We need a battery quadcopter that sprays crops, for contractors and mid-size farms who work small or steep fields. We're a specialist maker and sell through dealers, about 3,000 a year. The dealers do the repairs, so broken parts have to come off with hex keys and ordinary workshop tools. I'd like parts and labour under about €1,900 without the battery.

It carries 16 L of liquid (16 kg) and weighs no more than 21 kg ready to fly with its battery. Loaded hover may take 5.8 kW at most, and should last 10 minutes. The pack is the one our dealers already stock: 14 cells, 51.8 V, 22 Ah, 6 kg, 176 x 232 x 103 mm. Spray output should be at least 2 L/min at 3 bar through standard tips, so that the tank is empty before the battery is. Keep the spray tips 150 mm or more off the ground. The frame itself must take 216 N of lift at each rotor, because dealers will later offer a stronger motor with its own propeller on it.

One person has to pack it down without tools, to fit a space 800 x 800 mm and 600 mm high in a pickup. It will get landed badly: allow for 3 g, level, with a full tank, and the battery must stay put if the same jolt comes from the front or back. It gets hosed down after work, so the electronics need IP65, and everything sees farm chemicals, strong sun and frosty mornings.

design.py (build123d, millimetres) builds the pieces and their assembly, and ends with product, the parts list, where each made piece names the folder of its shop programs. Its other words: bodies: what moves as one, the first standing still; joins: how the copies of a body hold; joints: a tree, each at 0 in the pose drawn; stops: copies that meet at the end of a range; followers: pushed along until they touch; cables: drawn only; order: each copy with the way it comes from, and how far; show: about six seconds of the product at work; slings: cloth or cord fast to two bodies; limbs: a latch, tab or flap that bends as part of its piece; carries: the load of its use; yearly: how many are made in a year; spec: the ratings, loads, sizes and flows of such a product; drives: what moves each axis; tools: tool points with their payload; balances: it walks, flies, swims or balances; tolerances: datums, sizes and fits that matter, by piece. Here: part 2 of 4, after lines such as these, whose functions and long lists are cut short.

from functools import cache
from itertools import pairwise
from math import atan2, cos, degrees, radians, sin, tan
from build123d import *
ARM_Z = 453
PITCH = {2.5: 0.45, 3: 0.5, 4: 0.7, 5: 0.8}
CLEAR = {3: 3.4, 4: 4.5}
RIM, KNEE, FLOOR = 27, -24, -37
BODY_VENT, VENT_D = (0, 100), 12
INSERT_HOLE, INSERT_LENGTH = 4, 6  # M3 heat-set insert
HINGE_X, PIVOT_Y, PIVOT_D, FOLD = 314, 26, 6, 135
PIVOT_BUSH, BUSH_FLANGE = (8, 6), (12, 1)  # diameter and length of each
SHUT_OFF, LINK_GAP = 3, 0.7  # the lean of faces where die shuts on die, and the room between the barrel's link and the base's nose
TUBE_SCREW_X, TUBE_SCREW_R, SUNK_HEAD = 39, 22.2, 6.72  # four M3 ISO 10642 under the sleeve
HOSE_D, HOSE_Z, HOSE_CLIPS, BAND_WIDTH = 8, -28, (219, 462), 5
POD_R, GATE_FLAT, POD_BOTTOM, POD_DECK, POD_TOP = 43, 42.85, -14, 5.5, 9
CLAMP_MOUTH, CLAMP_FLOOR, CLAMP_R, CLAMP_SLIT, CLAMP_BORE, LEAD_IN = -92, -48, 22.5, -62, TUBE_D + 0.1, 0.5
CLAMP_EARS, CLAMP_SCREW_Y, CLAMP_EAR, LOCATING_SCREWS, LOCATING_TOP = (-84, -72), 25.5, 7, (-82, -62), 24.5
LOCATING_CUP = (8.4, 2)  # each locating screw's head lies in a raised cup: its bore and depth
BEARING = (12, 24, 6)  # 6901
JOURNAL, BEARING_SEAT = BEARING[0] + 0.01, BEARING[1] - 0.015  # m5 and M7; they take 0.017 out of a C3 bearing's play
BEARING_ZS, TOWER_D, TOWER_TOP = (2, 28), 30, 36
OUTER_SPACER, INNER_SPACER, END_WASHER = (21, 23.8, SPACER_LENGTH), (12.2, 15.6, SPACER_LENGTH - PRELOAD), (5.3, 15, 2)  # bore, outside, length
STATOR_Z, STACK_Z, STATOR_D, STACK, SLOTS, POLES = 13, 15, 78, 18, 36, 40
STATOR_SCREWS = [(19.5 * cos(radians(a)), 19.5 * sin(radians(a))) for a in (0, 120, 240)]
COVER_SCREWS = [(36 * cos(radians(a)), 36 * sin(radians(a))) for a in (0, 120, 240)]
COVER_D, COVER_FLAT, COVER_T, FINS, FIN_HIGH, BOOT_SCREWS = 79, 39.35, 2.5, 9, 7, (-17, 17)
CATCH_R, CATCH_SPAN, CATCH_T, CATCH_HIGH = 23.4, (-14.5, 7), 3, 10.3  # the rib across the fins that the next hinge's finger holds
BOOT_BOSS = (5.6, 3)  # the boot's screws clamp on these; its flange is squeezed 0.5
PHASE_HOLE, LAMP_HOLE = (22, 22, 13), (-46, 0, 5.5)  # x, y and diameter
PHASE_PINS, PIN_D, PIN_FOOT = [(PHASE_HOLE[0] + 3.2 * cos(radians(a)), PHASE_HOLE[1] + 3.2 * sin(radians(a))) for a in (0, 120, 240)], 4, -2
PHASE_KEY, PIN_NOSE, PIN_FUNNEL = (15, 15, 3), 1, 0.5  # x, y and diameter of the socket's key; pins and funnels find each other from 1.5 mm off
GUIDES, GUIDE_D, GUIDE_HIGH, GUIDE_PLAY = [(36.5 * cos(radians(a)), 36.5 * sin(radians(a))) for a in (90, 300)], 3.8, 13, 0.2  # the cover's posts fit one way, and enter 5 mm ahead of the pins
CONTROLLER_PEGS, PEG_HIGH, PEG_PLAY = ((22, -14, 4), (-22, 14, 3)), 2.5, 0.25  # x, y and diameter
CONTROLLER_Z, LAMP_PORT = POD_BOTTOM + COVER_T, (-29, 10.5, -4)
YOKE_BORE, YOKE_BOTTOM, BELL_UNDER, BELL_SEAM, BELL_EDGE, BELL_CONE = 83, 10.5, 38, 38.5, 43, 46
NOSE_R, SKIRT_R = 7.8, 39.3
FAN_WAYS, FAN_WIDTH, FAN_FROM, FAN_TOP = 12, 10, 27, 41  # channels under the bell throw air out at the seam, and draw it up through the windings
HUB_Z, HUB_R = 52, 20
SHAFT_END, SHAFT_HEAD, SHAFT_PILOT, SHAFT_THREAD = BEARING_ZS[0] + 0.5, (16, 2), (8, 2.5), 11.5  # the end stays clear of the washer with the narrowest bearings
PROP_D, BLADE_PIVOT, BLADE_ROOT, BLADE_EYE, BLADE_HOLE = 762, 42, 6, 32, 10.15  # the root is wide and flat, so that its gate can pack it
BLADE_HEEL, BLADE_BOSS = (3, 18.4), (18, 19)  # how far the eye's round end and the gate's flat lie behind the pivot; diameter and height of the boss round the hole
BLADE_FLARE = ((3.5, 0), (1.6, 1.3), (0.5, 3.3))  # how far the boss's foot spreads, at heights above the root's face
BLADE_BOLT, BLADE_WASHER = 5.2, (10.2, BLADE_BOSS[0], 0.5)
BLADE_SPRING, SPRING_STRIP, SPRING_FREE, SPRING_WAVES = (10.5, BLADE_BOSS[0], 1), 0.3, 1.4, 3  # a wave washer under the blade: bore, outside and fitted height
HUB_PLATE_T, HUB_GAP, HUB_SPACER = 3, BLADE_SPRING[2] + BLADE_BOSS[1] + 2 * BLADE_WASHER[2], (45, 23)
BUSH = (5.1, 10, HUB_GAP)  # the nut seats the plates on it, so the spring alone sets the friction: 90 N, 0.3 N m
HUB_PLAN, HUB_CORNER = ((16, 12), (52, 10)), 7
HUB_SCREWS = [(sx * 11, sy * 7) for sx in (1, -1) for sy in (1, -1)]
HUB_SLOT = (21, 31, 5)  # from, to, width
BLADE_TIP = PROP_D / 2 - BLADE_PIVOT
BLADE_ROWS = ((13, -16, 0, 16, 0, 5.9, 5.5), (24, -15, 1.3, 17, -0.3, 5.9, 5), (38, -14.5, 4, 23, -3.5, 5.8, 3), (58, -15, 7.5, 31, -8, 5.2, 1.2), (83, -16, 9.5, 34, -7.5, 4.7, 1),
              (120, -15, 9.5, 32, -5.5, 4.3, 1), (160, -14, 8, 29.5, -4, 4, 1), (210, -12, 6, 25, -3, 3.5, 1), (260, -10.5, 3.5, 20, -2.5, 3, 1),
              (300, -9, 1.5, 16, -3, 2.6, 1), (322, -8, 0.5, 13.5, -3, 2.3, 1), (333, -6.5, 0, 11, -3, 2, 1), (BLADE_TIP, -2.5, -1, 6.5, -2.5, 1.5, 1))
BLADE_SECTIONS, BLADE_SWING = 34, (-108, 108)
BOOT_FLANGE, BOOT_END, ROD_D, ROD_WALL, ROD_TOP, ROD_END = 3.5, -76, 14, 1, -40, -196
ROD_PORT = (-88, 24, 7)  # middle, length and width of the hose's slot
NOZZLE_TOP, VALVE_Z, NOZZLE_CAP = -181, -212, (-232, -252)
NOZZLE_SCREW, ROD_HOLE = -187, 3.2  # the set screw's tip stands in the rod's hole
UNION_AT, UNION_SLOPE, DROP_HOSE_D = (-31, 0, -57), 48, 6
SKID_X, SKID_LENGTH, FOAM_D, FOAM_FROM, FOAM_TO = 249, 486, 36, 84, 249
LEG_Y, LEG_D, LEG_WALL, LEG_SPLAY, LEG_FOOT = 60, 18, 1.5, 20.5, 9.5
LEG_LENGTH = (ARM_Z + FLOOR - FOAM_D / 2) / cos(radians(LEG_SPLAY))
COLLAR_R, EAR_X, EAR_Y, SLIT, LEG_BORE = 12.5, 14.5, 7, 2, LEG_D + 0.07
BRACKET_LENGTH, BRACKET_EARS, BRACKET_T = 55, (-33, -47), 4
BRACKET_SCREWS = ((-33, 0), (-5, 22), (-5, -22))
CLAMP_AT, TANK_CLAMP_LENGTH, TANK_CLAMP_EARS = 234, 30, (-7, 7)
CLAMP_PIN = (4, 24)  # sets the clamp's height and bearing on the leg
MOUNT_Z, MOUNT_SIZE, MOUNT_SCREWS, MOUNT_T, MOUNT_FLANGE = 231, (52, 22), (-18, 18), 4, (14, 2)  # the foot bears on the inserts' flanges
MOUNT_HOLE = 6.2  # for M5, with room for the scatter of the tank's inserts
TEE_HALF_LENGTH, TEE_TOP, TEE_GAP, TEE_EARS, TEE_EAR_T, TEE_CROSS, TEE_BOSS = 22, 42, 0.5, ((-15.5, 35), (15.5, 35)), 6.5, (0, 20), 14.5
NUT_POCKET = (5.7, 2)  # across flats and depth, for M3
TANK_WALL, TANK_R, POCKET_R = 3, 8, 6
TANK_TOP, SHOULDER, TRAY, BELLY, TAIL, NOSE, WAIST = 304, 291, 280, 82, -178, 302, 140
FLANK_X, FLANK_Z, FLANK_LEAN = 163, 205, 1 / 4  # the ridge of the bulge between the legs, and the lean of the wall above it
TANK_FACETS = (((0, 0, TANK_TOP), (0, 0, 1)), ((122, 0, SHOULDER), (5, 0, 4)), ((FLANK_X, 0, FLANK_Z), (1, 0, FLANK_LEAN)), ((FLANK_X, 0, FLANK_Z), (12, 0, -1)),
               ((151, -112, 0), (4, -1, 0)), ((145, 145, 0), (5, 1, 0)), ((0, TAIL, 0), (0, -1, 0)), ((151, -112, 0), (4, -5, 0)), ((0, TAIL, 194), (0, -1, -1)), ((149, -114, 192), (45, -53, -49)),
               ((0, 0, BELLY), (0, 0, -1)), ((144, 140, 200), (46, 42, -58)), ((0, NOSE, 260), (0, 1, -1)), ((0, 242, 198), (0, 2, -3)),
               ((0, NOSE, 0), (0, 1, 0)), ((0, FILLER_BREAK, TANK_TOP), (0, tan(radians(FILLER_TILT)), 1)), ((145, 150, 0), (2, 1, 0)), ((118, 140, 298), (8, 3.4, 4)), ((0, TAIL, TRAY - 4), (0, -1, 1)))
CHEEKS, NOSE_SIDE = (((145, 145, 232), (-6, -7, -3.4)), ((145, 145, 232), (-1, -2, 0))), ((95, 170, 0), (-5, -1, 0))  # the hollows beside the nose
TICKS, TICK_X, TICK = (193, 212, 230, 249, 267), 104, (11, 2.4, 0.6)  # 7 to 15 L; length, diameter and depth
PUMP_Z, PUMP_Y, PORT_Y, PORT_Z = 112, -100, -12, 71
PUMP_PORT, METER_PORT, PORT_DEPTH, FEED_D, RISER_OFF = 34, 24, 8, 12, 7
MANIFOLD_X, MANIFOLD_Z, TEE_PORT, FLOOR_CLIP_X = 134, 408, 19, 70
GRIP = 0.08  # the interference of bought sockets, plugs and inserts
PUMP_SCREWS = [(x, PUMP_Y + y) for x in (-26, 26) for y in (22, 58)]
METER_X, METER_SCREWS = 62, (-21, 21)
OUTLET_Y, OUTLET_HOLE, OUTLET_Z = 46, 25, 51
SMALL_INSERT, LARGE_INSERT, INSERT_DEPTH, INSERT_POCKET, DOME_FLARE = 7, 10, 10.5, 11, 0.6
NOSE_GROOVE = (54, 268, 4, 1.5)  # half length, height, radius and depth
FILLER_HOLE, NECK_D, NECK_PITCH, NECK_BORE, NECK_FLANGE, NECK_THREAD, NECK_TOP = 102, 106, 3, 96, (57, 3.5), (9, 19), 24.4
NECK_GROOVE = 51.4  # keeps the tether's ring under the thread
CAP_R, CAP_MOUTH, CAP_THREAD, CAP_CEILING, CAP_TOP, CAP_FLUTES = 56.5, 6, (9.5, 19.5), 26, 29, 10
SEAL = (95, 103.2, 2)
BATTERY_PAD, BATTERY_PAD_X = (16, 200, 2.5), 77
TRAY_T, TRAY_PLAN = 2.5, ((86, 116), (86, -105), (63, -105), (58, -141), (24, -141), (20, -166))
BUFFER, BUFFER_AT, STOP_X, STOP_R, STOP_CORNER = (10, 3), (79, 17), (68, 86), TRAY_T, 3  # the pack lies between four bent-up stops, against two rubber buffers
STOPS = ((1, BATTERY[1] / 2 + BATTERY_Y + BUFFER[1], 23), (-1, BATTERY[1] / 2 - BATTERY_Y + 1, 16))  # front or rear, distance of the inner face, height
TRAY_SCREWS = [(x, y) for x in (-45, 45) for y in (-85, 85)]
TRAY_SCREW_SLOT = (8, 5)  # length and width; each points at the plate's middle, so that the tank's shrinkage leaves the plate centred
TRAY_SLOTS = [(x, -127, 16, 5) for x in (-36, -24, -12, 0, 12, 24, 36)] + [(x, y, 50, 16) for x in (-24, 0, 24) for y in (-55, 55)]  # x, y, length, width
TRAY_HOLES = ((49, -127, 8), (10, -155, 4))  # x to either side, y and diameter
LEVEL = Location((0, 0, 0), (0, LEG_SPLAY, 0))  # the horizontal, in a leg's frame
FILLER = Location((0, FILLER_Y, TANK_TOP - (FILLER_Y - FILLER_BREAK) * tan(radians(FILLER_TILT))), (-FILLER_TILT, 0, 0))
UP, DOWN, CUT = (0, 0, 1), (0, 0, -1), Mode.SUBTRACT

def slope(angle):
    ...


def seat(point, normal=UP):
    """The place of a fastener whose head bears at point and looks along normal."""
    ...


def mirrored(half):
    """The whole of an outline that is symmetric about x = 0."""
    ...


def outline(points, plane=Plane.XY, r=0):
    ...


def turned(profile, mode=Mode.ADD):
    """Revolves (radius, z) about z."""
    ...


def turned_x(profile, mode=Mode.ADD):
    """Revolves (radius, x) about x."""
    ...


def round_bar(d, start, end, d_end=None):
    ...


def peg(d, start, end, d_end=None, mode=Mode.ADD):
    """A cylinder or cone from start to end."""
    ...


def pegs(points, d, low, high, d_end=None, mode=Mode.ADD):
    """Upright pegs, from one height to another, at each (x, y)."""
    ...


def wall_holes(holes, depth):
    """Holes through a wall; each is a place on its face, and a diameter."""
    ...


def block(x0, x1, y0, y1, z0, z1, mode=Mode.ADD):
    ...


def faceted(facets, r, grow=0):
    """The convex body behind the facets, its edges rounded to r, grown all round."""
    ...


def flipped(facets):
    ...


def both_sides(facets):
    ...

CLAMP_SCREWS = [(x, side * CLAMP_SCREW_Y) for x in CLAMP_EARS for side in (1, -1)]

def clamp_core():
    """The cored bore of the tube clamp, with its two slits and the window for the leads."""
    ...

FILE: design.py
def make_motor_base(machined=True):
    bore, top = BEARING_SEAT / 2, BEARING_ZS[1] + BEARING[2]
    with BuildPart() as clamp:
        peg(2 * CLAMP_R, (CLAMP_MOUTH, 0, 0), (-30, 0, 0))
        turned([(0, POD_TOP), (POD_R + 1.2, POD_TOP), (POD_R + 1.7, CLAMP_R + 1), (0, CLAMP_R + 1)], CUT)
        with BuildSketch():
            with Locations(*((x, 0) for x in CLAMP_EARS)):
                SlotCenterToCenter(2 * CLAMP_SCREW_Y, 8.6, rotation=90)
        extrude(amount=CLAMP_EAR, both=True, taper=2)
        pegs([(x, 0) for x in LOCATING_SCREWS], LOCATING_CUP[0] + 3.4, CLAMP_R - 3, LOCATING_TOP + LOCATING_CUP[1], LOCATING_CUP[0] + 3)
        pegs([(x, 0) for x in LOCATING_SCREWS], LOCATING_CUP[0], LOCATING_TOP, LOCATING_TOP + LOCATING_CUP[1], LOCATING_CUP[0] + 0.3, CUT)
    with BuildPart() as base:
        turned([(0, POD_BOTTOM), (POD_R - 1.1, POD_BOTTOM), (POD_R - 0.3, POD_BOTTOM + 1), (POD_R, 0), (POD_R - 0.2, POD_TOP), (0, POD_TOP)])
        for way in (1, -1):  # a flat for the gate
            split(bisect_by=Plane((GATE_FLAT, 0, 0), z_dir=(1, 0, way * slope(0.6))), keep=Keep.BOTTOM)
        add(clamp.part)
        turned([(0, -CLAMP_R - 1), (40.2, -CLAMP_R - 1), (39.2, POD_DECK), (0, POD_DECK)], CUT)
        turned([(0, BEARING_ZS[0]), (16.8, BEARING_ZS[0]), (17, POD_DECK), (17, POD_TOP), (16.8, STATOR_Z), (TOWER_D / 2 + 0.8, STATOR_Z), (TOWER_D / 2 + 0.3, TOWER_TOP), (0, TOWER_TOP)])
        pegs(STATOR_SCREWS, 6.7, BEARING_ZS[0], POD_DECK, 7)
        pegs(STATOR_SCREWS, 7, POD_TOP, STATOR_Z, 6.7)
        pegs([(x * 1.04, y * 1.04) for x, y in COVER_SCREWS], 9, POD_BOTTOM + COVER_T, POD_DECK, 10)
        pegs([(x * 1.02, y * 1.02) for x, y in GUIDES], 8, POD_BOTTOM + COVER_T, POD_DECK, 9)
        turned([(0, BEARING_ZS[0]), (bore - 0.26, BEARING_ZS[0]), (bore - 0.88, top), (10, top), (9.9, TOWER_TOP), (0, TOWER_TOP)], CUT)
        add(clamp_core(), mode=CUT)
        if machined:
            turned([(0, BEARING_ZS[0]), (bore + 0.3, BEARING_ZS[0]), (bore, BEARING_ZS[0] + 0.3), (bore, top), (0, top)], CUT)
            turned([(TOWER_D / 2 - 0.02, STATOR_Z), (20, STATOR_Z), (20, TOWER_TOP), (TOWER_D / 2 - 0.02, TOWER_TOP)], CUT)
            turned_x([(0, CLAMP_MOUTH), (CLAMP_BORE / 2 + LEAD_IN, CLAMP_MOUTH), (CLAMP_BORE / 2, CLAMP_MOUTH + LEAD_IN), (CLAMP_BORE / 2, CLAMP_FLOOR), (0, CLAMP_FLOOR)], CUT)
            pegs(STATOR_SCREWS, 3, BEARING_ZS[0], STATOR_Z, mode=CUT)
            for x, y in COVER_SCREWS:
                tapped(3, (x, y, POD_BOTTOM + COVER_T), UP, 7)
            pegs(CLAMP_SCREWS, 3, -CLAMP_EAR, 0, mode=CUT)
            pegs(CLAMP_SCREWS, CLEAR[3], 0, CLAMP_EAR, mode=CUT)
            pegs([(x, 0) for x in LOCATING_SCREWS], 4, 0, LOCATING_TOP, mode=CUT)
            r, deep = (GUIDE_D + GUIDE_PLAY) / 2, GUIDE_HIGH + 0.5
            with Locations(*((x, y, CONTROLLER_Z) for x, y in GUIDES)):
                add(Solid.revolve(outline([(0, 0), (r + LEAD_IN, 0), (r, LEAD_IN), (r, deep), (0, deep + 0.6 * r)], Plane.XZ).face(), 360, Axis.Z), mode=CUT)
            for x, y, d in (PHASE_HOLE, PHASE_KEY):
                peg(d, (x, y, POD_DECK), (x, y, POD_TOP), mode=CUT)
            pegs([LAMP_HOLE[:2]], LAMP_HOLE[2], -CLAMP_R, -9, mode=CUT)
    return base.part


def drilled_depth(size, depth):
    return depth + 3 * PITCH[size]


def tapped(size, mouth, along, depth):
    """A blind tapped hole, with its core hole and the drill's point."""
    core, deep = (size - PITCH[size]) / 2, drilled_depth(size, depth)
    section = outline([(0, 0), (size / 2, 0), (size / 2, depth), (core, depth), (core, deep), (0, deep + 0.6 * core)], Plane.XZ)
    add(seat(mouth, along) * Solid.revolve(section.face(), 360, Axis.Z), mode=CUT)


def make_bearing_spacer():
    return make_ring(*OUTER_SPACER)


def make_shaft_spacer():
    return make_ring(*INNER_SPACER)


def make_bearing_cover():
    with BuildPart() as cover:
        turned([(10.9, 0), (24, 0), (23.9, -2), (12.7, -2), (12.5, -6.7), (1, -6.7), (1.05, -5.3), (10.7, -5.3)])  # it drains in the middle
        for x, y in STATOR_SCREWS:
            peg(CLEAR[3], (x, y, 0), (x, y, -2), mode=CUT)
    return cover.part


def make_pod_cover(machined=True):  # the speed controller's heat sink
    with BuildPart() as catch:  # folded, it lies square to the finger
        with BuildSketch():
            with Locations(Rot(0, 0, 180 - FOLD) * Pos(CATCH_R, sum(CATCH_SPAN) / 2)):
                SlotOverall(CATCH_SPAN[1] - CATCH_SPAN[0], CATCH_T, rotation=90)
        extrude(amount=-CATCH_HIGH, taper=3)
        fillet(edges().group_by(Axis.Z)[0], 0.8)
    with BuildPart() as cover:
        peg(COVER_D - 0.2, (0, 0, 0), (0, 0, COVER_T), COVER_D)
        split(bisect_by=Plane((-COVER_FLAT, 0, COVER_T), z_dir=(1, 0, slope(1))))  # a flat for the gate
        with BuildSketch():
            for middle in (0, 180):
                with PolarLocations(22.5, FINS, middle - 60, 120, endpoint=True):
                    SlotOverall(17, 2.2)
        extrude(amount=-FIN_HIGH, taper=3)
        add(catch.part)
        for x, y, d in CONTROLLER_PEGS:
            peg(d, (x, y, COVER_T), (x, y, COVER_T + PEG_HIGH), d - 0.2)
        pegs(GUIDES, GUIDE_D, COVER_T, COVER_T + GUIDE_HIGH - 1.5, GUIDE_D - 0.4)
        pegs(GUIDES, GUIDE_D - 0.4, COVER_T + GUIDE_HIGH - 1.5, COVER_T + GUIDE_HIGH, GUIDE_D - 2.2)
        pegs([(0, y) for y in BOOT_SCREWS], BOOT_BOSS[0], 0, -BOOT_BOSS[1], BOOT_BOSS[0] - 0.2)
        pegs(COVER_SCREWS, CLEAR[3] + 0.2, 0, COVER_T, CLEAR[3], CUT)
        if machined:
            pegs([(0, y) for y in BOOT_SCREWS], 3, -BOOT_BOSS[1], COVER_T, mode=CUT)
    return cover.part


SHAFT_R, SHAFT_SHOULDER, RELIEF, RELIEF_WIDTH, HEAD_ROOM = JOURNAL / 2, HUB_Z - SHAFT_HEAD[1], 0.3, 1.3, 16.5
SHAFT_PROFILE = [(0, SHAFT_END), (SHAFT_R - 0.5, SHAFT_END), (SHAFT_R, SHAFT_END + 0.5), (SHAFT_R, SHAFT_SHOULDER - RELIEF_WIDTH), (SHAFT_R - RELIEF, SHAFT_SHOULDER - RELIEF_WIDTH),
                 (SHAFT_R - RELIEF, SHAFT_SHOULDER), (SHAFT_HEAD[0] / 2, SHAFT_SHOULDER), (SHAFT_HEAD[0] / 2, HUB_Z - 0.1), (SHAFT_PILOT[0] / 2, HUB_Z - 0.1),
                 (SHAFT_PILOT[0] / 2, HUB_Z + SHAFT_PILOT[1] - 0.5), (SHAFT_PILOT[0] / 2 - 0.5, HUB_Z + SHAFT_PILOT[1]), (0, HUB_Z + SHAFT_PILOT[1])]


def make_rotor_shaft():
    with BuildPart() as shaft:
        turned(SHAFT_PROFILE)
        tapped(5, (0, 0, SHAFT_END), UP, SHAFT_THREAD)
    return shaft.part


BELL_BORE, BELL_NOSE, HUB_THREAD = BEARING[0] - 0.03, BEARING_ZS[1] + BEARING[2], 10
BELL_REGISTER = YOKE_BORE / 2 + 0.04  # pressed into the steel magnet ring and bonded with retaining compound on bare faces: the fit centres, the bond drives in the cold
BELL_UNDERSIDE = [(BELL_REGISTER - 0.4, BELL_NOSE), (BELL_REGISTER, BELL_NOSE + 0.5), (BELL_REGISTER, BELL_SEAM), (POD_R - 0.5, BELL_SEAM), (POD_R, BELL_SEAM + 0.5)]
BELL_TOPSIDE = [(POD_R, BELL_EDGE - 1), (POD_R - 1, BELL_EDGE), (HUB_R, BELL_CONE), (HUB_R, HUB_Z - 0.5), (HUB_R - 0.5, HUB_Z)]


def make_bell():
    counterbore = HEAD_ROOM / 2
    with BuildPart() as bell:
        turned([(BELL_BORE / 2, BELL_NOSE), *BELL_UNDERSIDE, *BELL_TOPSIDE, (counterbore, HUB_Z), (counterbore, SHAFT_SHOULDER), (BELL_BORE / 2, SHAFT_SHOULDER)])
        turned([(NOSE_R, BELL_NOSE), (SKIRT_R, BELL_NOSE), (SKIRT_R, BELL_UNDER), (NOSE_R, BELL_UNDER)], CUT)
        with BuildSketch(Plane.XY.offset(BELL_NOSE)):
            with PolarLocations(POD_R, FAN_WAYS):
                SlotCenterToCenter(2 * (POD_R - FAN_FROM), FAN_WIDTH)
        extrude(amount=FAN_TOP - BELL_NOSE, mode=CUT)
        for x, y in HUB_SCREWS:
            tapped(3, (x, y, HUB_Z), DOWN, HUB_THREAD)
    return bell.part


def hub_outline():
    return mirrored([*HUB_PLAN, *((x, -y) for x, y in reversed(HUB_PLAN))])


def make_hub_plate():
    start, end, width = HUB_SLOT
    with BuildPart() as plate:
        with BuildSketch():
            Polygon(*hub_outline(), align=None)
            fillet(vertices(), HUB_CORNER)
            Circle(SHAFT_PILOT[0] / 2 + 0.1, mode=CUT)
            with Locations(*HUB_SCREWS):
                Circle(CLEAR[3] / 2, mode=CUT)
            with GridLocations(2 * BLADE_PIVOT, 0, 2, 1):
                Circle(BLADE_BOLT / 2, mode=CUT)
            with GridLocations(start + end, 0, 2, 1):
                SlotCenterToCenter(end - start, width, mode=CUT)
        extrude(amount=HUB_PLATE_T)
    return plate.part


def make_hub_spacer():
    """Its corners are the blades' stops."""
    with BuildPart() as spacer:
        with BuildSketch():
            RectangleRounded(*HUB_SPACER, 2)
        extrude(amount=HUB_GAP, taper=1)
        for x, wide, long in ((0, 13.5, 17.5), (-17.6, 4.6, 17.5), (17.6, 4.6, 17.5), (-11, 4.6, 6.6), (11, 4.6, 6.6)):
            with BuildSketch():
                with Locations((x, 0)):
                    RectangleRounded(wide, long, 2)
            extrude(amount=HUB_GAP, taper=1, mode=CUT)
        for x, y in HUB_SCREWS:
            peg(CLEAR[3] + 0.25, (x, y, 0), (x, y, HUB_GAP), CLEAR[3], CUT)
    return spacer.part


def airfoil(span, lead_y, lead_z, trail_y, trail_z, thick, edge):
    lead, trail = Vector(span, lead_y, lead_z), Vector(span, trail_y, trail_z)
    camber = 0.3 * (thick - edge) * min(span / 60, 1)
    fullness = ((0, 0), (0.08, 0.55), (0.3, 1), (0.55, 0.85), (0.8, 0.42), (1, 0))
    upper, lower = ([lead + (trail - lead) * along + Vector(0, 0, way * (edge + (thick - edge) * full) / 2 + camber * 4 * along * (1 - along)) for along, full in fullness] for way in (1, -1))
    steps = [along ** 0.8 for along, _ in fullness]
    return Wire([Edge.make_spline(upper, parameters=steps), Edge.make_line(upper[-1], lower[-1]), Edge.make_spline(lower[::-1], parameters=[1 - s for s in steps[::-1]]), Edge.make_line(lower[0], upper[0])])


def blade_row(span):
    """The section at any span, on curves that pass through the rows and never overshoot them."""
    rates = [[(v - u) / (b[0] - a[0]) for u, v in zip(a, b)] for a, b in pairwise(BLADE_ROWS)]
    slopes = [rates[0], *([2 * p * q / (p + q) if p * q > 0 else 0 for p, q in zip(a, b)] for a, b in pairwise(rates)), rates[-1]]
    k = sum(row[0] < span for row in BLADE_ROWS[1:-1])
    step = BLADE_ROWS[k + 1][0] - BLADE_ROWS[k][0]
    t = (span - BLADE_ROWS[k][0]) / step
    return [(1 - t) ** 2 * ((1 + 2 * t) * a + t * step * p) + t * t * ((3 - 2 * t) * b + (t - 1) * step * q) for a, b, p, q in zip(*BLADE_ROWS[k:k + 2], *slopes[k:k + 2])]


def blade_rows(hand):
    root = BLADE_ROWS[0][0]
    rows = [blade_row(root + k * (BLADE_TIP - root) / (BLADE_SECTIONS - 1)) for k in range(BLADE_SECTIONS)]
    return [(span, hand * lead_y, lead_z, hand * trail_y, *rest) for span, lead_y, lead_z, trail_y, *rest in rows]


def blade(hand):
    """Folding blade of a 30 x 15 inch propeller; hand is 1 for a clockwise rotor. Blades are weighed and fitted in pairs that match to 0.1 g.

    Eye and neck are solid, and the neck cones up, so that the pull (2 kN at full speed) takes most of the lift's moment off them:
    the neck carries 19 MPa in loaded hover and 24 at full thrust; the sides of the hole, where the stress peaks, 19 and 30."""
    centre, flat = BLADE_HEEL
    with BuildPart() as part:
        add(Solid.make_loft([airfoil(*row) for row in blade_rows(hand)]))
        with BuildSketch():
            with Locations((-centre, 0)):
                Circle(BLADE_EYE / 2 + 0.1)
                Rectangle(centre + BLADE_ROWS[0][0] + 1, BLADE_EYE + 0.2, align=(Align.MIN, Align.CENTER))
        extrude(amount=BLADE_ROOT / 2, both=True, taper=1.5)
        for way in (1, -1):
            split(bisect_by=Plane((-flat, 0, 0), z_dir=(1, 0, -way * slope(0.6))))
            foot = [(BLADE_BOSS[0] / 2 + spread, way * (BLADE_ROOT / 2 + high)) for spread, high in BLADE_FLARE]
            turned([(0, way * BLADE_ROOT / 2), *foot, (BLADE_BOSS[0] / 2, way * BLADE_BOSS[1] / 2), (0, way * BLADE_BOSS[1] / 2)])
        peg(BLADE_HOLE, (0, 0, -BLADE_BOSS[1]), (0, 0, BLADE_BOSS[1]), mode=CUT)
    return part.part


def make_blade_bush():
    bore, outside, high = BUSH
    with BuildPart() as bush:
        turned([(bore / 2, 0), (outside / 2, 0), (outside / 2, high - 0.3), (outside / 2 - 0.3, high), (bore / 2, high)])
    return bush.part


def make_clockwise_blade():
    return blade(1)


def make_anticlockwise_blade():
    return blade(-1)


# ---------------------------------------------------------------- drop rod

def make_rod_boot():
    neck = POD_BOTTOM - BOOT_FLANGE
    with BuildPart() as boot:
        with BuildSketch(Plane.XY.offset(neck)):
            Circle(12.5)
            SlotCenterToCenter(BOOT_SCREWS[1] - BOOT_SCREWS[0], 11, rotation=90)
            with Locations(*((0, y) for y in BOOT_SCREWS)):
                Circle(BOOT_BOSS[0] / 2, mode=CUT)
        extrude(amount=BOOT_FLANGE)
        turned([(0, neck), (11.5, neck), (9.5, BOOT_END + 2), (8.5, BOOT_END), (0, BOOT_END)])
        peg(ROD_D - 0.8, (0, 0, BOOT_END), (0, 0, ROD_TOP), mode=CUT)
        peg(13, (0, 0, POD_BOTTOM), (0, 0, ROD_TOP + 3), 12, CUT)
    return boot.part


def make_drop_rod():
    middle, length, width = ROD_PORT
    with BuildPart() as rod:
        with BuildSketch(Plane.XY.offset(ROD_END)):
            Circle(ROD_D / 2)
            Circle(ROD_D / 2 - ROD_WALL, mode=CUT)
        extrude(amount=ROD_TOP - ROD_END)
        with BuildSketch(Plane.YZ):  # the hose goes in here
            with Locations((0, middle)):
                SlotOverall(length, width, rotation=90)
        extrude(amount=-ROD_D, mode=CUT)
        peg(ROD_HOLE, (0, 0, NOZZLE_SCREW), (-ROD_D, 0, NOZZLE_SCREW), mode=CUT)
    return rod.part


# ---------------------------------------------------------------- landing gear

def make_leg():
    with BuildPart() as leg:
        with BuildSketch(Plane.XY.offset(LEG_FOOT)):
            Circle(LEG_D / 2)
            Circle(LEG_D / 2 - LEG_WALL, mode=CUT)
        extrude(amount=LEG_LENGTH)
        split(bisect_by=Plane(Pos(0, 0, LEG_LENGTH) * LEVEL), keep=Keep.BOTTOM)
        peg(CLEAR[3], (-LEG_D, 0, TEE_CROSS[1]), (LEG_D, 0, TEE_CROSS[1]), mode=CUT)
        peg(CLAMP_PIN[0] + 0.1, (0, -LEG_D, CLAMP_AT), (0, LEG_D, CLAMP_AT), mode=CUT)
    return leg.part


def make_skid():
    with BuildPart() as skid:
        with BuildSketch(Plane.XZ):
            Circle(LEG_D / 2)
            Circle(LEG_D / 2 - LEG_WALL, mode=CUT)
        extrude(amount=SKID_LENGTH / 2, both=True)
        for y in (LEG_Y, -LEG_Y):
            peg(CLEAR[3], (-LEG_D, y, 0), (LEG_D, y, 0), mode=CUT)
    return skid.part


def make_skid_sleeve():
    length, r = FOAM_TO - FOAM_FROM, FOAM_D / 2
    with BuildPart() as sleeve:
        turned([(LEG_D / 2 - 0.3, 0), (r - 6, 0), (r, 9), (r, length - 2), (r - 2, length), (0, length), (0, SKID_LENGTH / 2 - FOAM_FROM), (LEG_D / 2 - 0.3, SKID_LENGTH / 2 - FOAM_FROM)])
    return sleeve.part


def collar(low, high, ears):
    """The barrel and ears of a slit collar, drafted both ways from y = 0."""
    with BuildPart() as part:
        peg(2 * COLLAR_R, (0, 0, low), (0, 0, high))
        extrude(outline([(0, low), (15, low + 0.4), (15, high - 0.4), (0, high), (-15, high - 0.4), (-15, low + 0.4)], Plane.YZ), 20, both=True, mode=Mode.INTERSECT)
        with BuildSketch(Plane.XZ):
            with Locations(*((EAR_X - 3, z) for z in ears)):
                SlotCenterToCenter(6, 9)
        extrude(amount=EAR_Y, both=True, taper=2)
    return part.part


def collar_core(low, high):
    with BuildPart() as core:
        peg(LEG_D - 0.4 - (high - low) * 0.03, (0, 0, low), (0, 0, high), LEG_D - 0.4)
    return core.part


def collar_slit(low, high):
    with BuildPart() as slit:
        loft([outline([(w, low - w), (w, high + w), (-w, high + w), (-w, low - w)], Plane.YZ.offset(x)) for x, w in ((7.5, SLIT / 2), (45, SLIT / 2 + 0.7))])
    return slit.part


def machine_collar(mouth, high, ears):
    turned([(0, mouth), (LEG_BORE / 2 + LEAD_IN, mouth), (LEG_BORE / 2, mouth + LEAD_IN), (LEG_BORE / 2, high), (0, high)], CUT)
    for z in ears:
        peg(CLEAR[3], (EAR_X, 0, z), (EAR_X, -EAR_Y, z), mode=CUT)
        peg(3, (EAR_X, 0, z), (EAR_X, EAR_Y, z), mode=CUT)


BRACKET_SPAN, BRACKET_SLIT = (-BRACKET_LENGTH - 1, 6), (-BRACKET_LENGTH, -22)


def make_leg_bracket(machined=True):
    with BuildPart() as flange:
        extrude(outline([(-43, 0), (-4, -31), (19, 0), (-4, 31)], r=6), BRACKET_T, dir=DOWN)
        extrude(outline(mirrored([(32, 1), (32, 0.5 - BRACKET_T), (0.01, -BRACKET_T)]), Plane.YZ), 50, both=True, mode=Mode.INTERSECT)
    with BuildPart() as bracket:
        add(collar(-BRACKET_LENGTH, 8, BRACKET_EARS))
        split(bisect_by=Plane(LEVEL), keep=Keep.BOTTOM)
        add(LEVEL * flange.part)
        add(collar_core(*BRACKET_SPAN), mode=CUT)
        add(collar_slit(*BRACKET_SLIT), mode=CUT)
        if machined:
            machine_collar(-BRACKET_LENGTH, BRACKET_SPAN[1], BRACKET_EARS)
            for x, y in BRACKET_SCREWS:
                peg(CLEAR[4], (LEVEL * Pos(x, y, 1)).position, (LEVEL * Pos(x, y, -BRACKET_T - 1)).position, mode=CUT)
    return bracket.part


CLAMP_SPAN = (-TANK_CLAMP_LENGTH / 2, TANK_CLAMP_LENGTH / 2)
# the middle of the foot's face toward the tank, in the clamp's frame; z looks outward
MOUNT = LEVEL * Plane((WAIST + MOUNT_FLANGE[1] - SKID_X + CLAMP_AT * sin(radians(LEG_SPLAY)), 0, MOUNT_Z - FOAM_D / 2 - CLAMP_AT * cos(radians(LEG_SPLAY))), x_dir=(0, 1, 0), z_dir=(1, 0, 0)).location


def make_tank_clamp(machined=True):
    wide, high = MOUNT_SIZE
    with BuildPart() as foot:
        with BuildSketch(Plane.YZ):
            with Locations((0, MOUNT_T / 2 + 0.07)):
                Rectangle(high + 0.6, MOUNT_T + 0.46)
        extrude(amount=wide / 2, both=True, taper=0.7)
        with BuildSketch(Plane.YZ):
            Polygon((1 - high / 2, 2), (high / 2 - 1, 2), (high / 2 + 4, 13), (-4, 20), align=None)
        extrude(amount=3, both=True, taper=3)
    with BuildPart() as clamp:
        add(collar(*CLAMP_SPAN, TANK_CLAMP_EARS))
        add(MOUNT * foot.part)
        add(collar_core(*CLAMP_SPAN), mode=CUT)
        add(collar_slit(*CLAMP_SPAN), mode=CUT)
        if machined:
            machine_collar(*CLAMP_SPAN, TANK_CLAMP_EARS)
            peg(CLAMP_PIN[0], (0, -LEG_D, 0), (0, LEG_D, 0), mode=CUT)
            for x in MOUNT_SCREWS:
                peg(MOUNT_HOLE, (MOUNT * Pos(x, 0, -1)).position, (MOUNT * Pos(x, 0, MOUNT_T + 1)).position, mode=CUT)
    return clamp.part


def tee_channels():
    with BuildPart() as channels:
        peg(LEG_D, (0, -2 * TEE_TOP, 0), (0, 2 * TEE_TOP, 0))
        peg(LEG_D - 0.02, (0, 0, 0), (0, 0, 2 * TEE_TOP))
    return channels.part


# the floors of the pockets, which take a nut in one half and a screw's head in the other
TEE_SEATS = [*((TEE_EAR_T - NUT_POCKET[1], y, z) for y, z in TEE_EARS), *((TEE_BOSS - NUT_POCKET[1], 0, z) for z in TEE_CROSS)]


def make_tee_half():
    with BuildPart() as half:
        peg(2 * COLLAR_R, (0, -TEE_HALF_LENGTH, 0), (0, TEE_HALF_LENGTH, 0))
        peg(2 * COLLAR_R - 0.6, (0, 0, 0), (0, 0, TEE_TOP))
        with BuildSketch(Plane.YZ):
            with Locations((0, TEE_EARS[0][1])):
                SlotCenterToCenter(2 * TEE_EARS[1][0], 10.6)
        extrude(amount=TEE_EAR_T, taper=2)
        for z in TEE_CROSS:
            peg(10.6, (0, 0, z), (TEE_BOSS, 0, z), 9.8)
        extrude(outline(mirrored([(TEE_HALF_LENGTH, TEE_TOP), (TEE_HALF_LENGTH, -20)]), Plane.YZ.offset(TEE_GAP)).face(), 15, dir=(1, 0, 0), taper=1.5, mode=Mode.INTERSECT)
        add(tee_channels(), mode=CUT)
        for x, y, z in TEE_SEATS:
            peg(CLEAR[3] + 0.3, (0, y, z), (x, y, z), CLEAR[3], CUT)
            with BuildSketch(Plane.YZ.offset(x)):
                with Locations((y, z)):
                    RegularPolygon(NUT_POCKET[0] / 2, 6, major_radius=False, rotation=30)
            extrude(amount=NUT_POCKET[1], mode=CUT)
    return half.part


# ---------------------------------------------------------------- tank

def well(x0, x1, y0, y1, z, way=1, lean=0.12):
    """The facets of a pocket that opens upward (1) or downward (-1) from its floor at z."""
    return [((x0, 0, z), (-1, 0, -lean * way)), ((x1, 0, z), (1, 0, -lean * way)), ((0, y0, z), (0, -1, -lean * way)), ((0, y1, z), (0, 1, -lean * way)), ((0, 0, z), (0, 0, -way))]


TANK_POCKETS = [[((0, 0, SHOULDER), DOWN), ((0, 85, SHOULDER), (0, 1, -4))],  # shoulders
                well(-94, 94, -128, 127, TRAY), well(-71, 71, -300, -100, TRAY + 0.01),  # battery tray, open to the rear
                well(-300, 300, -20, 20, TRAY - 5),  # strap groove
                well(-38, 38, -300, 22, PUMP_Z, -1, 0.08)]  # pump tunnel
TANK_SCOOPS = [well(WAIST, 300, LEG_Y - 33, LEG_Y + 33, 212, lean=0), well(WAIST, 300, -LEG_Y - 33, -LEG_Y + 33, 212, lean=0),  # for the legs
               [((0, TAIL + 4, 0), (0, 1, 0)), ((63, TAIL, 0), (-1, 0.5, 0))],  # beside the tail's pad
               [((0, TAIL + 4.1, 0), (0, 1, 0)), ((46, TAIL, 0), (-1, 0.5, 0)), ((46, 0, 262), (-1, 0, -1.6))],
               [((112, -135, 0), (-4, 5, 0)), ((98, -155, 0), (-5, -3, 0)), ((128, -131, 0), (4, 5, 0)), ((113, -143, 226), (-0.3, 0.4, -1))],  # rear corners
               [((66, 0, 265), (-1, 0, -0.1)), ((66, 165, 268), (-0.25, 0.05, -1)), ((90, 168, 280), (0.4, -1, -0.1))],  # beside the filler
               *([cheek, NOSE_SIDE] for cheek in CHEEKS)]
RISER_CLIP = Plane((-FLANK_X, 10, FLANK_Z), x_dir=(-FLANK_LEAN, 0, -1), z_dir=(-1, 0, FLANK_LEAN)).location * Pos(-42, 0, 0)

# place on the skin, hole diameter
TANK_INSERTS = [*((seat((sx * WAIST, sy * LEG_Y + y, MOUNT_Z), (sx, 0, 0)), LARGE_INSERT) for sx in (1, -1) for sy in (1, -1) for y in MOUNT_SCREWS),
                *((place, SMALL_INSERT) for place in (
                    *(seat((x, y, TRAY)) for x, y in TRAY_SCREWS), *(seat((x, y, PUMP_Z), DOWN) for x, y in PUMP_SCREWS),
                    *(seat((METER_X, PORT_Y + y, BELLY), DOWN) for y in METER_SCREWS), *(seat((x, y, SHOULDER)) for x in (-108, 108) for y in (-64, 64)),
                    RISER_CLIP, *(seat((x, TAIL, z), (0, -1, 0)) for x in (-36, 36) for z in (216, 268)),
                    *(seat((x, NOSE - down, 260 - down), (0, 1, -1)) for x in (-36, 36) for down in (9, 43))))]
OUTLET_SEAT = seat((0, OUTLET_Y, BELLY), DOWN)


def capsule(half, r):
    with BuildPart() as bar:
        with BuildSketch():
            SlotCenterToCenter(2 * half, 2 * r)
            split(bisect_by=Plane.XZ)
        revolve(axis=Axis.X)
    return bar.part


@cache
def tank_form(wall):
    with BuildPart() as form:
        add(faceted(both_sides(TANK_FACETS), TANK_R, -wall))
        for facets in (*TANK_POCKETS, *TANK_SCOOPS, *map(flipped, TANK_SCOOPS)):
            add(faceted(facets, POCKET_R, wall), mode=CUT)
        half, z, r, depth = NOSE_GROOVE
        add(Pos(0, NOSE + r - depth, z) * capsule(half, r + wall), mode=CUT)
    return form.part


def insert_dome(d):
    """The wall closes unbroken behind each insert."""
    r, low = d / 2 + TANK_WALL, -INSERT_POCKET - TANK_WALL
    with BuildPart() as dome:
        turned([(0, 0), (r + DOME_FLARE + TANK_WALL, 0), (r, -TANK_WALL - DOME_FLARE), (r, low), (0, low)])
        fillet(edges().sort_by(Axis.Z)[0], TANK_WALL)
    return dome.part


def tank_cavity():
    with BuildPart() as cavity:
        add(tank_form(TANK_WALL))
        add([place * insert_dome(d) for place, d in TANK_INSERTS], mode=CUT)
    return cavity.part


def tick(z):
    """A level mark on the right-hand cheek."""
    length, d, depth = TICK
    y, normal = min((y - (u * (TICK_X - x) + w * (z - high)) / v, (-u, -v, -w)) for (x, y, high), (u, v, w) in CHEEKS)
    face = Plane((TICK_X, y, z), x_dir=(normal[1], -normal[0], 0), z_dir=normal)
    return face.location * round_bar(d, (-length / 2, 0, d / 2 - depth), (length / 2, 0, d / 2 - depth))


def tank_skin():
    with BuildPart() as skin:
        add(tank_form(0))
        add([tick(z) for z in TICKS], mode=CUT)
        wall_holes(TANK_INSERTS, INSERT_POCKET)
    return skin.part


def make_tank():
    with BuildPart() as tank:
        add(tank_skin())
        add(tank_cavity(), mode=CUT)
        wall_holes([(OUTLET_SEAT, OUTLET_HOLE), (FILLER, FILLER_HOLE)], TANK_WALL + 2)
    return tank.part


NECK_MINOR = NECK_D - 1.08 * NECK_PITCH


def make_filler_neck(machined=True):
    """Spin-welded into the tank."""
    (flange, thick), bore, r = NECK_FLANGE, NECK_BORE / 2, NECK_D / 2
    with BuildPart() as neck:
        turned([(bore + 0.3, -TANK_WALL), (FILLER_HOLE / 2 - 0.3, -TANK_WALL), (FILLER_HOLE / 2 - 0.1, 0), (flange, 0), (flange - 0.1, thick), (r + 0.4, thick), (r + 0.15, NECK_THREAD[1]),
                (r - 1.6, NECK_THREAD[1] + 2), (r - 1.7, NECK_TOP), (bore, NECK_TOP)])
        if machined:  # the thread is cut after moulding
            turned([(NECK_GROOVE, thick), (NECK_GROOVE, NECK_THREAD[0]), (r, NECK_THREAD[0]), (r, NECK_THREAD[1] - 2), (r - 2, NECK_THREAD[1]), (r - 2, NECK_TOP),
                    (r + 2, NECK_TOP), (r + 2, thick)], CUT)
    return neck.part


def make_filler_cap(machined=True):
    core, r, (start, end) = NECK_MINOR / 2, NECK_D / 2, CAP_THREAD
    with BuildPart() as cap:
        turned([(0, CAP_MOUTH), (CAP_R, CAP_MOUTH), (CAP_R - 0.5, CAP_TOP - 3), (CAP_R - 3, CAP_TOP), (0, CAP_TOP)])
        with PolarLocations(CAP_R + 18.6, CAP_FLUTES):
            peg(40, (0, 0, CAP_MOUTH), (0, 0, CAP_TOP), 41.4, CUT)
        turned([(44, CAP_TOP), (47, CAP_TOP), (46.5, CAP_TOP + 1.2), (44.5, CAP_TOP + 1.2)])
        with PolarLocations(31, 6):
            block(-14, 14, -1.2, 1.2, CAP_TOP, CAP_TOP + 1)
        turned([(0, CAP_MOUTH), (r + 0.4, CAP_MOUTH), (r + 0.3, start), (core - 0.1, start), (core - 0.35, CAP_CEILING), (0, CAP_CEILING)], CUT)
        peg(VENT_D, (0, 0, CAP_CEILING), (0, 0, CAP_TOP), mode=CUT)
        if machined:  # the thread is cut after moulding
            turned([(0, start), (r, start), (r, end), (core, end), (core, CAP_CEILING - 0.5), (0, CAP_CEILING - 0.5)], CUT)
    return cap.part


def make_cap_seal():
    with BuildPart() as seal:
        with BuildSketch():
            Circle(SEAL[1] / 2)
            Circle(SEAL[0] / 2, mode=CUT)
        extrude(amount=SEAL[2])
    return seal.part


TETHER_Z, TETHER_T, TETHER_WIDTH, TETHER_REACH = CAP_TOP + 1.3, 2, 14, CAP_R + 20  # the loop has 30 mm of slack; the cap rises 18 to come off


def tether_wedge(high, reach=2 * TETHER_REACH):
    """The strap's edges lean, and so does the steel that fills its loop"""
    with BuildPart() as wedge:
        extrude(outline(mirrored([(TETHER_WIDTH / 2 + (TETHER_Z - z) * slope(SHUT_OFF), z) for z in (0, high)]), Plane.XZ), reach, dir=(0, 1, 0))
    return wedge.part


def make_cap_tether():
    ring, top = NECK_FLANGE[1], TETHER_Z + TETHER_T
    with BuildPart() as tether:
        with BuildSketch(Plane.YZ):
            with Locations((0, (ring + top) / 2)):
                RectangleRounded(2 * (TETHER_REACH + TETHER_T), top - ring, 9)
                RectangleRounded(2 * TETHER_REACH, top - ring - 2 * TETHER_T, 9 - TETHER_T, mode=CUT)
            Polygon((0, top), (0, TETHER_Z - 1), (NECK_FLANGE[0] - 2, TETHER_Z - 1), (NECK_FLANGE[0] - 2, 0), (2 * TETHER_REACH, 0), (2 * TETHER_REACH, top), align=None, mode=Mode.INTERSECT)
        extrude(amount=TETHER_WIDTH, both=True)
        add(tether_wedge(top + 1), mode=Mode.INTERSECT)
        turned([(NECK_GROOVE + 0.6, ring), (NECK_FLANGE[0] + 1, ring), (NECK_FLANGE[0] + 1, ring + TETHER_T), (NECK_GROOVE + 0.6, ring + TETHER_T)])
        peg(32, (0, 0, TETHER_Z), (0, 0, TETHER_Z + TETHER_T))
        peg(VENT_D + 1, (0, 0, TETHER_Z), (0, 0, TETHER_Z + TETHER_T), mode=CUT)
    return tether.part


def tray_floor():
    with BuildSketch() as floor:
        Polygon(*mirrored(TRAY_PLAN), align=None)
        fillet(vertices(), 4)
        for x, y, length, width in TRAY_SLOTS:
            with Locations((x, y)):
                SlotOverall(length, width, rotation=90, mode=CUT)
        for x, y, d in TRAY_HOLES:
            with Locations((x, y), (-x, y)):
                Circle(d / 2, mode=CUT)
        for x, y in TRAY_SCREWS:
            with Locations((x, y)):
                SlotOverall(*TRAY_SCREW_SLOT, rotation=degrees(atan2(y, x)), mode=CUT)
    return floor.sketch


def battery_stop(way, face, high):
    """A tab of the plate, bent up."""
    root, outer = face - 30, face + TRAY_T
    with BuildPart() as stop:
        with BuildSketch(Plane.YZ) as section:
            Polygon(*((way * y, z) for y, z in ((root, 0), (outer, 0), (outer, high), (face, high), (face, TRAY_T), (root, TRAY_T))), align=None)
            for y, z, r in ((face, TRAY_T, STOP_R), (outer, 0, STOP_R + TRAY_T)):
                fillet(section.vertices().sort_by_distance((way * y, z, 0))[0], r)
        extrude(amount=(STOP_X[1] - STOP_X[0]) / 2, both=True)
        fillet(edges().filter_by(Axis.Y).group_by(Axis.Z)[-1], STOP_CORNER)
    return stop.part


def make_battery_plate():
    with BuildPart() as plate:
        extrude(tray_floor(), TRAY_T, dir=UP)
        with GridLocations(sum(STOP_X), 0, 2, 1):
            add([battery_stop(*stop) for stop in STOPS])
    return plate.part


def make_battery_pad():
    with BuildPart() as pad:
        with BuildSketch():
            RectangleRounded(BATTERY_PAD[1], BATTERY_PAD[0], 3)
        extrude(amount=BATTERY_PAD[2])
    return pad.part


# ---------------------------------------------------------------- standard parts

def make_screw(d, length, button=False):
    """ISO 4762, or ISO 7380."""
    head, high, key = {(3, False): (5.5, 3, 2.5), (4, False): (7, 4, 3), (3, True): (5.7, 1.65, 2), (4, True): (7.6, 2.2, 2.5), (5, True): (9.5, 2.75, 3), (8, True): (14, 4.4, 5)}[d, button]
    crown = [(head / 2, 0.15 * high), (0.42 * head, 0.55 * high), (0.24 * head, high)] if button else [(head / 2, high - 0.3), (head / 2 - 0.3, high)]
    with BuildPart() as screw:
        turned([(0, -length), (0.38 * d, -length), (d / 2, 0.12 * d - length), (d / 2, 0), (head / 2, 0), *crown, (0, high)])
        with BuildSketch(Plane.XY.offset(high)):
            RegularPolygon(key / 2, 6, major_radius=False)
        extrude(amount=-0.55 * high, mode=CUT)
    return screw.part


def make_sunk_screw(d, length):
    """ISO 10642."""
    with BuildPart() as screw:
        turned([(0, -length), (0.4 * d, -length), (d / 2, 0.1 * d - length), (d / 2, (d - SUNK_HEAD) / 2), (SUNK_HEAD / 2, 0), (0, 0)])
        with BuildSketch():
            RegularPolygon(d / 3, 6, major_radius=False)
        extrude(amount=-0.4 * d, mode=CUT)
    return screw.part


def make_tapping_screw(d, length):
    head, high = 1.9 * d, 0.83 * d
    with BuildPart() as screw:
        turned([(0, -length), (0.1 * d, -length), (d / 2, 0.8 * d - length), (d / 2, 0), (head / 2, 0), (head / 2, 0.58 * high), (0.32 * head, high), (0, high)])
        with BuildSketch(Plane.XY.offset(high)):
            Rectangle(d, d / 5)
            Rectangle(d / 5, d)
        extrude(amount=-high / 2, mode=CUT)
    return screw.part


def make_lock_nut(d):
    across, high, top = {3: (5.5, 2.4, 4), 5: (8, 4.7, 6.2)}[d]
    with BuildPart() as nut:
        with BuildSketch():
            RegularPolygon(across / 2, 6, major_radius=False)
        extrude(amount=high)
        peg(0.94 * across, (0, 0, high), (0, 0, top), 0.8 * across)
        peg(d, (0, 0, 0), (0, 0, top), mode=CUT)
    return nut.part


def make_panel_nut(d):
    across, high = {8: (13, 4), 12: (18, 6)}[d]
    with BuildPart() as nut:
        with BuildSketch():
            RegularPolygon(across / 2, 6, major_radius=False)
            Circle(d / 2, mode=CUT)
        extrude(amount=high)
    return nut.part


def make_buffer():
    with BuildPart() as buffer:
        peg(BUFFER[0], (0, 0, 0), (0, 0, -BUFFER[1]), 8.4)
    return buffer.part


def make_pivot_bush():
    (d, length), (flange, thick), bore = PIVOT_BUSH, BUSH_FLANGE, PIVOT_D / 2 + 0.015
    with BuildPart() as bush:
        turned([(bore, thick), (flange / 2, thick), (flange / 2, 0), (d / 2 + 0.02, 0), (d / 2 + 0.02, thick + 0.5 - length), (d / 2 - 0.3, thick - length), (bore, thick - length)])
    return bush.part


def make_ring(bore, outside, high):
    with BuildPart() as ring:
        with BuildSketch():
            Circle(outside / 2)
            Circle(bore / 2, mode=CUT)
        extrude(amount=high)
    return ring.part


def make_wave_washer(bore, outside, high):
    """As fitted: its crests bear on the faces above and below."""
    half_wave, steps = 180 / SPRING_WAVES, 6
    with BuildPart() as washer:
        for first in range(0, 2 * SPRING_WAVES * steps, steps):
            for k in range(first, first + steps + 1):
                with BuildSketch(Plane.XZ.rotated((0, 0, k * half_wave / steps))):
                    with Locations((bore / 2, (high - SPRING_STRIP) * sin(radians(90 * k / steps)) ** 2)):
                        Rectangle((outside - bore) / 2, SPRING_STRIP, align=(Align.MIN, Align.MIN))
            loft()
    return washer.part


def make_o_ring(bore, cord):
    with BuildPart() as ring:
        Torus((bore + cord) / 2, cord / 2)
    return ring.part


def make_set_screw(d, length):
    with BuildPart() as screw:
        turned([(0, -length), (d / 3, -length), (d / 2, d / 6 - length), (d / 2, 0), (0, 0)])
        with BuildSketch():
            RegularPolygon(d / 4, 6, major_radius=False)
        extrude(amount=-2, mode=CUT)
    return screw.part


def make_insert():
    with BuildPart() as insert:
        turned([(1.5, 0), (INSERT_HOLE / 2, 0), (INSERT_HOLE / 2, -INSERT_LENGTH), (1.5, -INSERT_LENGTH)])
    return insert.part


def make_tank_insert(d, outside, flange=None):
    with BuildPart() as insert:
        turned([(0, 0), (outside / 2, 0), (outside / 2, 1 - INSERT_DEPTH), (outside / 2 - 1, -INSERT_DEPTH), (0, -INSERT_DEPTH)])
        if flange:
            peg(flange[0], (0, 0, 0), (0, 0, flange[1]))
        peg(d, (0, 0, INSERT_DEPTH), (0, 0, 1 - INSERT_DEPTH), mode=CUT)
    return insert.part


def make_bearing_outer():
    r, high = BEARING[1] / 2, BEARING[2]
    with BuildPart() as ring:
        turned([(8.2, 0.3), (r - 1.4, 0.3), (r - 1.4, 0), (r, 0), (r, high), (r - 1.4, high), (r - 1.4, high - 0.3), (8.2, high - 0.3)])
    return ring.part


def make_grommet(lead, hole, wall, ys=(0,)):
    r = hole / 2 + 0.45
    with BuildPart() as grommet:
        turned([(0, -1.5), (r + 0.7, -1.5), (r + 1.2, 0), (r, 0), (r, wall), (r + 0.35, wall), (r - 0.7, wall + 1.5), (0, wall + 1.5)])
        pegs([(0, y) for y in ys], lead - 0.2, -1.5, wall + 1.5, mode=CUT)
    return grommet.part


def make_edge_grommet():
    with BuildPart() as grommet:
        turned([(12.5, -4.6), (14.4, -4.6), (14.4, 0), (16, 0), (16, 1), (15.4, 1.5), (13.3, 1.5), (12.5, 0.7)])
    return grommet.part


def make_rubber_plug(hole, head, high, deep):
    r = hole / 2 + 0.2
    with BuildPart() as plug:
        turned([(0, -deep), (r - 0.6, -deep), (r, 0.8 - deep), (r, 0), (head / 2, 0), (head / 2, high / 2), (head / 2 - high / 2, high), (0, high)])
    return plug.part


VENT_GRIP, VENT_NOSE, VENT_SEAT = TETHER_Z + TETHER_T - CAP_CEILING, 2.5, 1.5


def make_breather(cover, grip, valve):
    """Air comes in by four ducts under the rain cover, and goes down the stud to a membrane, or to the holes of a valve's seat."""
    r, end = VENT_D / 2 + 0.2, -grip - VENT_NOSE
    with BuildPart() as breather:
        turned([(0, 2.4), (cover / 2 - 1.2, 2.4), (cover / 2, 1.2), (cover / 2, 0), (r, 0), (r, -grip), (r + 0.5, -grip), (r - 0.5, end), (0, end)])
        peg(8, (0, 0, 1), (0, 0, end + (VENT_SEAT if valve else 0.4)), mode=CUT)
        with BuildSketch():
            Rectangle(cover + 1, 2.5)
            Rectangle(2.5, cover + 1)
        extrude(amount=1, mode=CUT)
        if valve:
            pegs([(0, 0), (2.8, 0), (-2.8, 0), (0, 2.8), (0, -2.8)], 2, end, end + VENT_SEAT, mode=CUT)
    return breather.part


def make_vent_flap():
    """An umbrella under the seat, inside the tank: suction opens it and slosh shuts it."""
    with BuildPart() as flap:
        turned([(0, -1.2), (5, -0.4), (5, 0), (1, 0), (1, VENT_SEAT), (1.5, VENT_SEAT), (0.6, VENT_SEAT + 1.5), (0, VENT_SEAT + 1.5)])
    return flap.part


def make_hose_saddle():
    centre = (0, 10, RISER_OFF)
    with BuildPart() as saddle:
        block(-5, 5, -5, 10, 0, 2)
        block(-5, 5, 7, 13, 0, 4)
        peg(HOSE_D + 3, Vector(centre) - (5, 0, 0), Vector(centre) + (5, 0, 0))
        peg(HOSE_D - 0.2, Vector(centre) - (5, 0, 0), Vector(centre) + (5, 0, 0), mode=CUT)
        peg(CLEAR[4], (0, 0, 0), (0, 0, 2), mode=CUT)
    return saddle.part


def make_floor_clip():
    high = ARM_Z + FLOOR - MANIFOLD_Z
    with BuildPart() as clip:
        block(-8, 8, -8, 8, high - 1.5, high)
        block(-4, 4, -3, 3, 0, high)
        peg(HOSE_D + 2.4, (-4, 0, 0), (4, 0, 0))
        peg(HOSE_D - 0.2, (-4, 0, 0), (4, 0, 0), mode=CUT)
        block(-4, 4, -2.5, 2.5, -HOSE_D, 0, CUT)
    return clip.part


def make_cable_tie():
    with BuildPart() as tie:
        turned([(LEG_D / 2, 0), (LEG_D / 2 + 1.2, 0), (LEG_D / 2 + 1.2, 4), (LEG_D / 2, 4)])
        block(-LEG_D / 2 - 5, -LEG_D / 2 - 0.5, -2.5, 2.5, -0.5, 4.5)
    return tie.part


# ---------------------------------------------------------------- bought units

def make_stator():
    flange, low, high = STATOR_Z + 3, STACK_Z, STACK_Z + STACK
    with BuildPart() as stator:
        turned([(TOWER_D / 2, STATOR_Z), (24.5, STATOR_Z), (24.5, low), (29, low), (29, high), (23.5, high), (23.5, flange), (16.5, flange), (16.5, high), (TOWER_D / 2, high)])
        with BuildSketch(Plane.XY.offset(low)):
            with PolarLocations(STATOR_D / 2 - 1.1, SLOTS):
                Rectangle(2, 5.4)
        extrude(amount=STACK)
        with BuildSketch(Plane.XY.offset(low - 3)):
            with PolarLocations(33, SLOTS):
                Rectangle(8.6, 4.4)
        extrude(amount=STACK + 6)
        with Locations(*STATOR_SCREWS):
            peg(CLEAR[3], (0, 0, STATOR_Z), (0, 0, flange), mode=CUT)
    return stator.part


def make_magnet_ring():
    r = YOKE_BORE / 2
    with BuildPart() as ring:
        turned([(r, YOKE_BOTTOM), (POD_R - 0.6, YOKE_BOTTOM), (POD_R, YOKE_BOTTOM + 0.6), (POD_R, BELL_SEAM - 0.8), (POD_R - 0.8, BELL_SEAM), (r + 0.4, BELL_SEAM), (r, BELL_SEAM - 0.4)])
        with BuildSketch(Plane.XY.offset(STACK_Z - 0.5)):
            with PolarLocations(STATOR_D / 2 + 1.7, POLES):
                Rectangle(2.4, 5)
        extrude(amount=STACK + 1)
    return ring.part


def make_speed_controller():
    tip = PIN_FOOT - CONTROLLER_Z + 8
    with BuildPart() as controller:
        Cylinder(31, 5, align=(Align.CENTER, Align.CENTER, Align.MIN))
        with BuildSketch(Plane.XY.offset(5)):
            with GridLocations(7.5, 8, 6, 2):
                Rectangle(5, 6)
        extrude(amount=1.2)
        for y in (-23, 23):
            peg(8, (-12, y, 5), (13, y, 5))
        block(LAMP_PORT[0], -24, -9, 14, 5, 10.5)
        add(Pos(LAMP_PORT) * Pos(0, 0, -CONTROLLER_Z) * make_lamp_plug(GRIP), mode=CUT)
        pegs([PHASE_HOLE[:2]], PHASE_HOLE[2], 0, PIN_FOOT - CONTROLLER_Z)
        pegs(PHASE_PINS, PIN_D, PIN_FOOT - CONTROLLER_Z, tip - PIN_NOSE)
        pegs(PHASE_PINS, PIN_D, tip - PIN_NOSE, tip, PIN_D - 2 * PIN_NOSE)
        for x, y, d in CONTROLLER_PEGS:
            peg(d + PEG_PLAY, (x, y, 0), (x, y, PEG_HIGH + 0.5), mode=CUT)
    return controller.part


def make_phase_socket():
    """It hangs on the winding's three ends and seals the deck; the controller's pins go into it as the pod cover shuts.

    The key under its foot clocks it, and the stator's carrier holds that foot down on the deck."""
    (x, y, d), (key_x, key_y, key_d) = PHASE_HOLE, PHASE_KEY
    with BuildPart() as socket:
        pegs([(x, y)], d + GRIP, PIN_FOOT + 0.3, POD_TOP)
        pegs([(x, y)], d + 1.5, POD_TOP, POD_TOP + 2)
        with Locations(Pos(key_x, key_y) * Rot(0, 0, 45)):
            block(-3, 4.5, -5, 5, POD_TOP, STATOR_Z)
        pegs([(key_x, key_y)], key_d + GRIP, POD_DECK, POD_TOP)
        pegs(PHASE_PINS, PIN_D - GRIP, PIN_FOOT, PIN_FOOT + 8.5, mode=CUT)
        pegs(PHASE_PINS, PIN_D + 2 * PIN_FUNNEL, PIN_FOOT + 0.3, PIN_FOOT + 1.3, PIN_D - GRIP, CUT)
    return socket.part


def make_lamp_plug(less=0):
    with BuildPart() as plug:
        block(-3.5, 3, less / 2 - 2.1, 2.1 - less / 2, -1.6, 1.6)
    return plug.part


def make_pod_lamp():
    with BuildPart() as lamp:
        block(-57, -POD_R - 0.3, -18, 18, -28, -12)
        fillet(edges().filter_by(Axis.X).group_by(Axis.Z)[0], 9)
        peg(2 * CLAMP_R + 0.04, (-60, 0, 0), (-40, 0, 0), mode=CUT)
    return lamp.part


def make_nozzle_body():
    r, inlet, bottom = (ROD_D - GRIP) / 2, (DROP_HOSE_D - GRIP) / 2, NOZZLE_CAP[0]
    with BuildPart() as body:
        turned([(r, NOZZLE_TOP), (10, NOZZLE_TOP), (10, ROD_END + 2), (12, ROD_END + 2), (12, ROD_END - 2), (9.5, ROD_END - 2), (9.5, bottom + 8), (8, bottom + 6), (8, bottom - 10),
                (inlet, bottom - 10), (inlet, ROD_END), (r, ROD_END)])
        peg(7.5, (-8, 0, NOZZLE_SCREW), (-ROD_D / 2 - 6, 0, NOZZLE_SCREW))
        peg(3, (0, 0, NOZZLE_SCREW), (-ROD_D, 0, NOZZLE_SCREW), mode=CUT)
        with Locations((0, 0, VALVE_Z)):  # the anti-drip valve
            peg(20, (-5, 0, 0), (-14, 0, 0))
            peg(28, (-14, 0, 0), (-25, 0, 0))
            peg(25, (-25, 0, 0), (-37, 0, 0), 15)
        with BuildSketch(Plane.YZ.offset(-14)):  # flutes of its ring nut
            with Locations((0, VALVE_Z)):
                with PolarLocations(16, 10):
                    Circle(3.2)
        extrude(amount=-11, mode=CUT)
    return body.part


def make_nozzle_tip():
    (top, bottom), bore = NOZZLE_CAP, 8 - GRIP / 2
    with BuildPart() as tip:
        turned([(bore, top), (12.5, top), (12.5, top - 6), (11, top - 8), (10, bottom), (5, bottom), (4.5, bottom - 5), (0.6, bottom - 5), (0.6, bottom), (3, top - 10), (bore, top - 10)])
        block(-15, -9, -1.2, 1.2, bottom - 9, top - 2)
        block(9, 15, -1.2, 1.2, bottom + 4, top - 2)
        with BuildSketch(Plane.XY.offset(top - 6)):  # ribs of the bayonet cap
            with PolarLocations(11, 6, 30):
                Rectangle(3, 1.6)
        extrude(amount=bottom + 9 - top)
    return tip.part


def make_fitting(sockets, stem=None):
    """A push-in fitting: the way, length and hose diameter of each socket, and those of its stem."""
    with BuildPart() as fitting:
        for way, length, hose in sockets:
            peg(sockets[0][2] + 2.5, (0, 0, 0), Vector(way) * (length - 9))
            peg(hose + 5, Vector(way) * (length - 9), Vector(way) * length)
        if stem:
            way, length, d = stem
            peg(sockets[0][2] + 3, Vector(way) * -(sockets[0][2] / 2 + 1.5), Vector(way) * 9)
            peg(d, (0, 0, 0), Vector(way) * length)
            peg(d - 4.5, (0, 0, 0), Vector(way) * length, mode=CUT)
        for way, length, hose in sockets:
            peg(hose - 3, (0, 0, 0), Vector(way) * length, mode=CUT)
            peg(hose - GRIP, Vector(way) * (length - PORT_DEPTH), Vector(way) * length, mode=CUT)
    return fitting.part


def make_hose(d, *corners):
    with BuildPart() as hose:
        with BuildLine() as path:
            FilletPolyline(*corners, radius=3 * d)
        with BuildSketch(Plane(corners[0], z_dir=Vector(corners[1]) - Vector(corners[0]))):
            Circle(d / 2)
            Circle(d / 2 - d / 8, mode=CUT)
        sweep(path=path.line)
    return hose.part
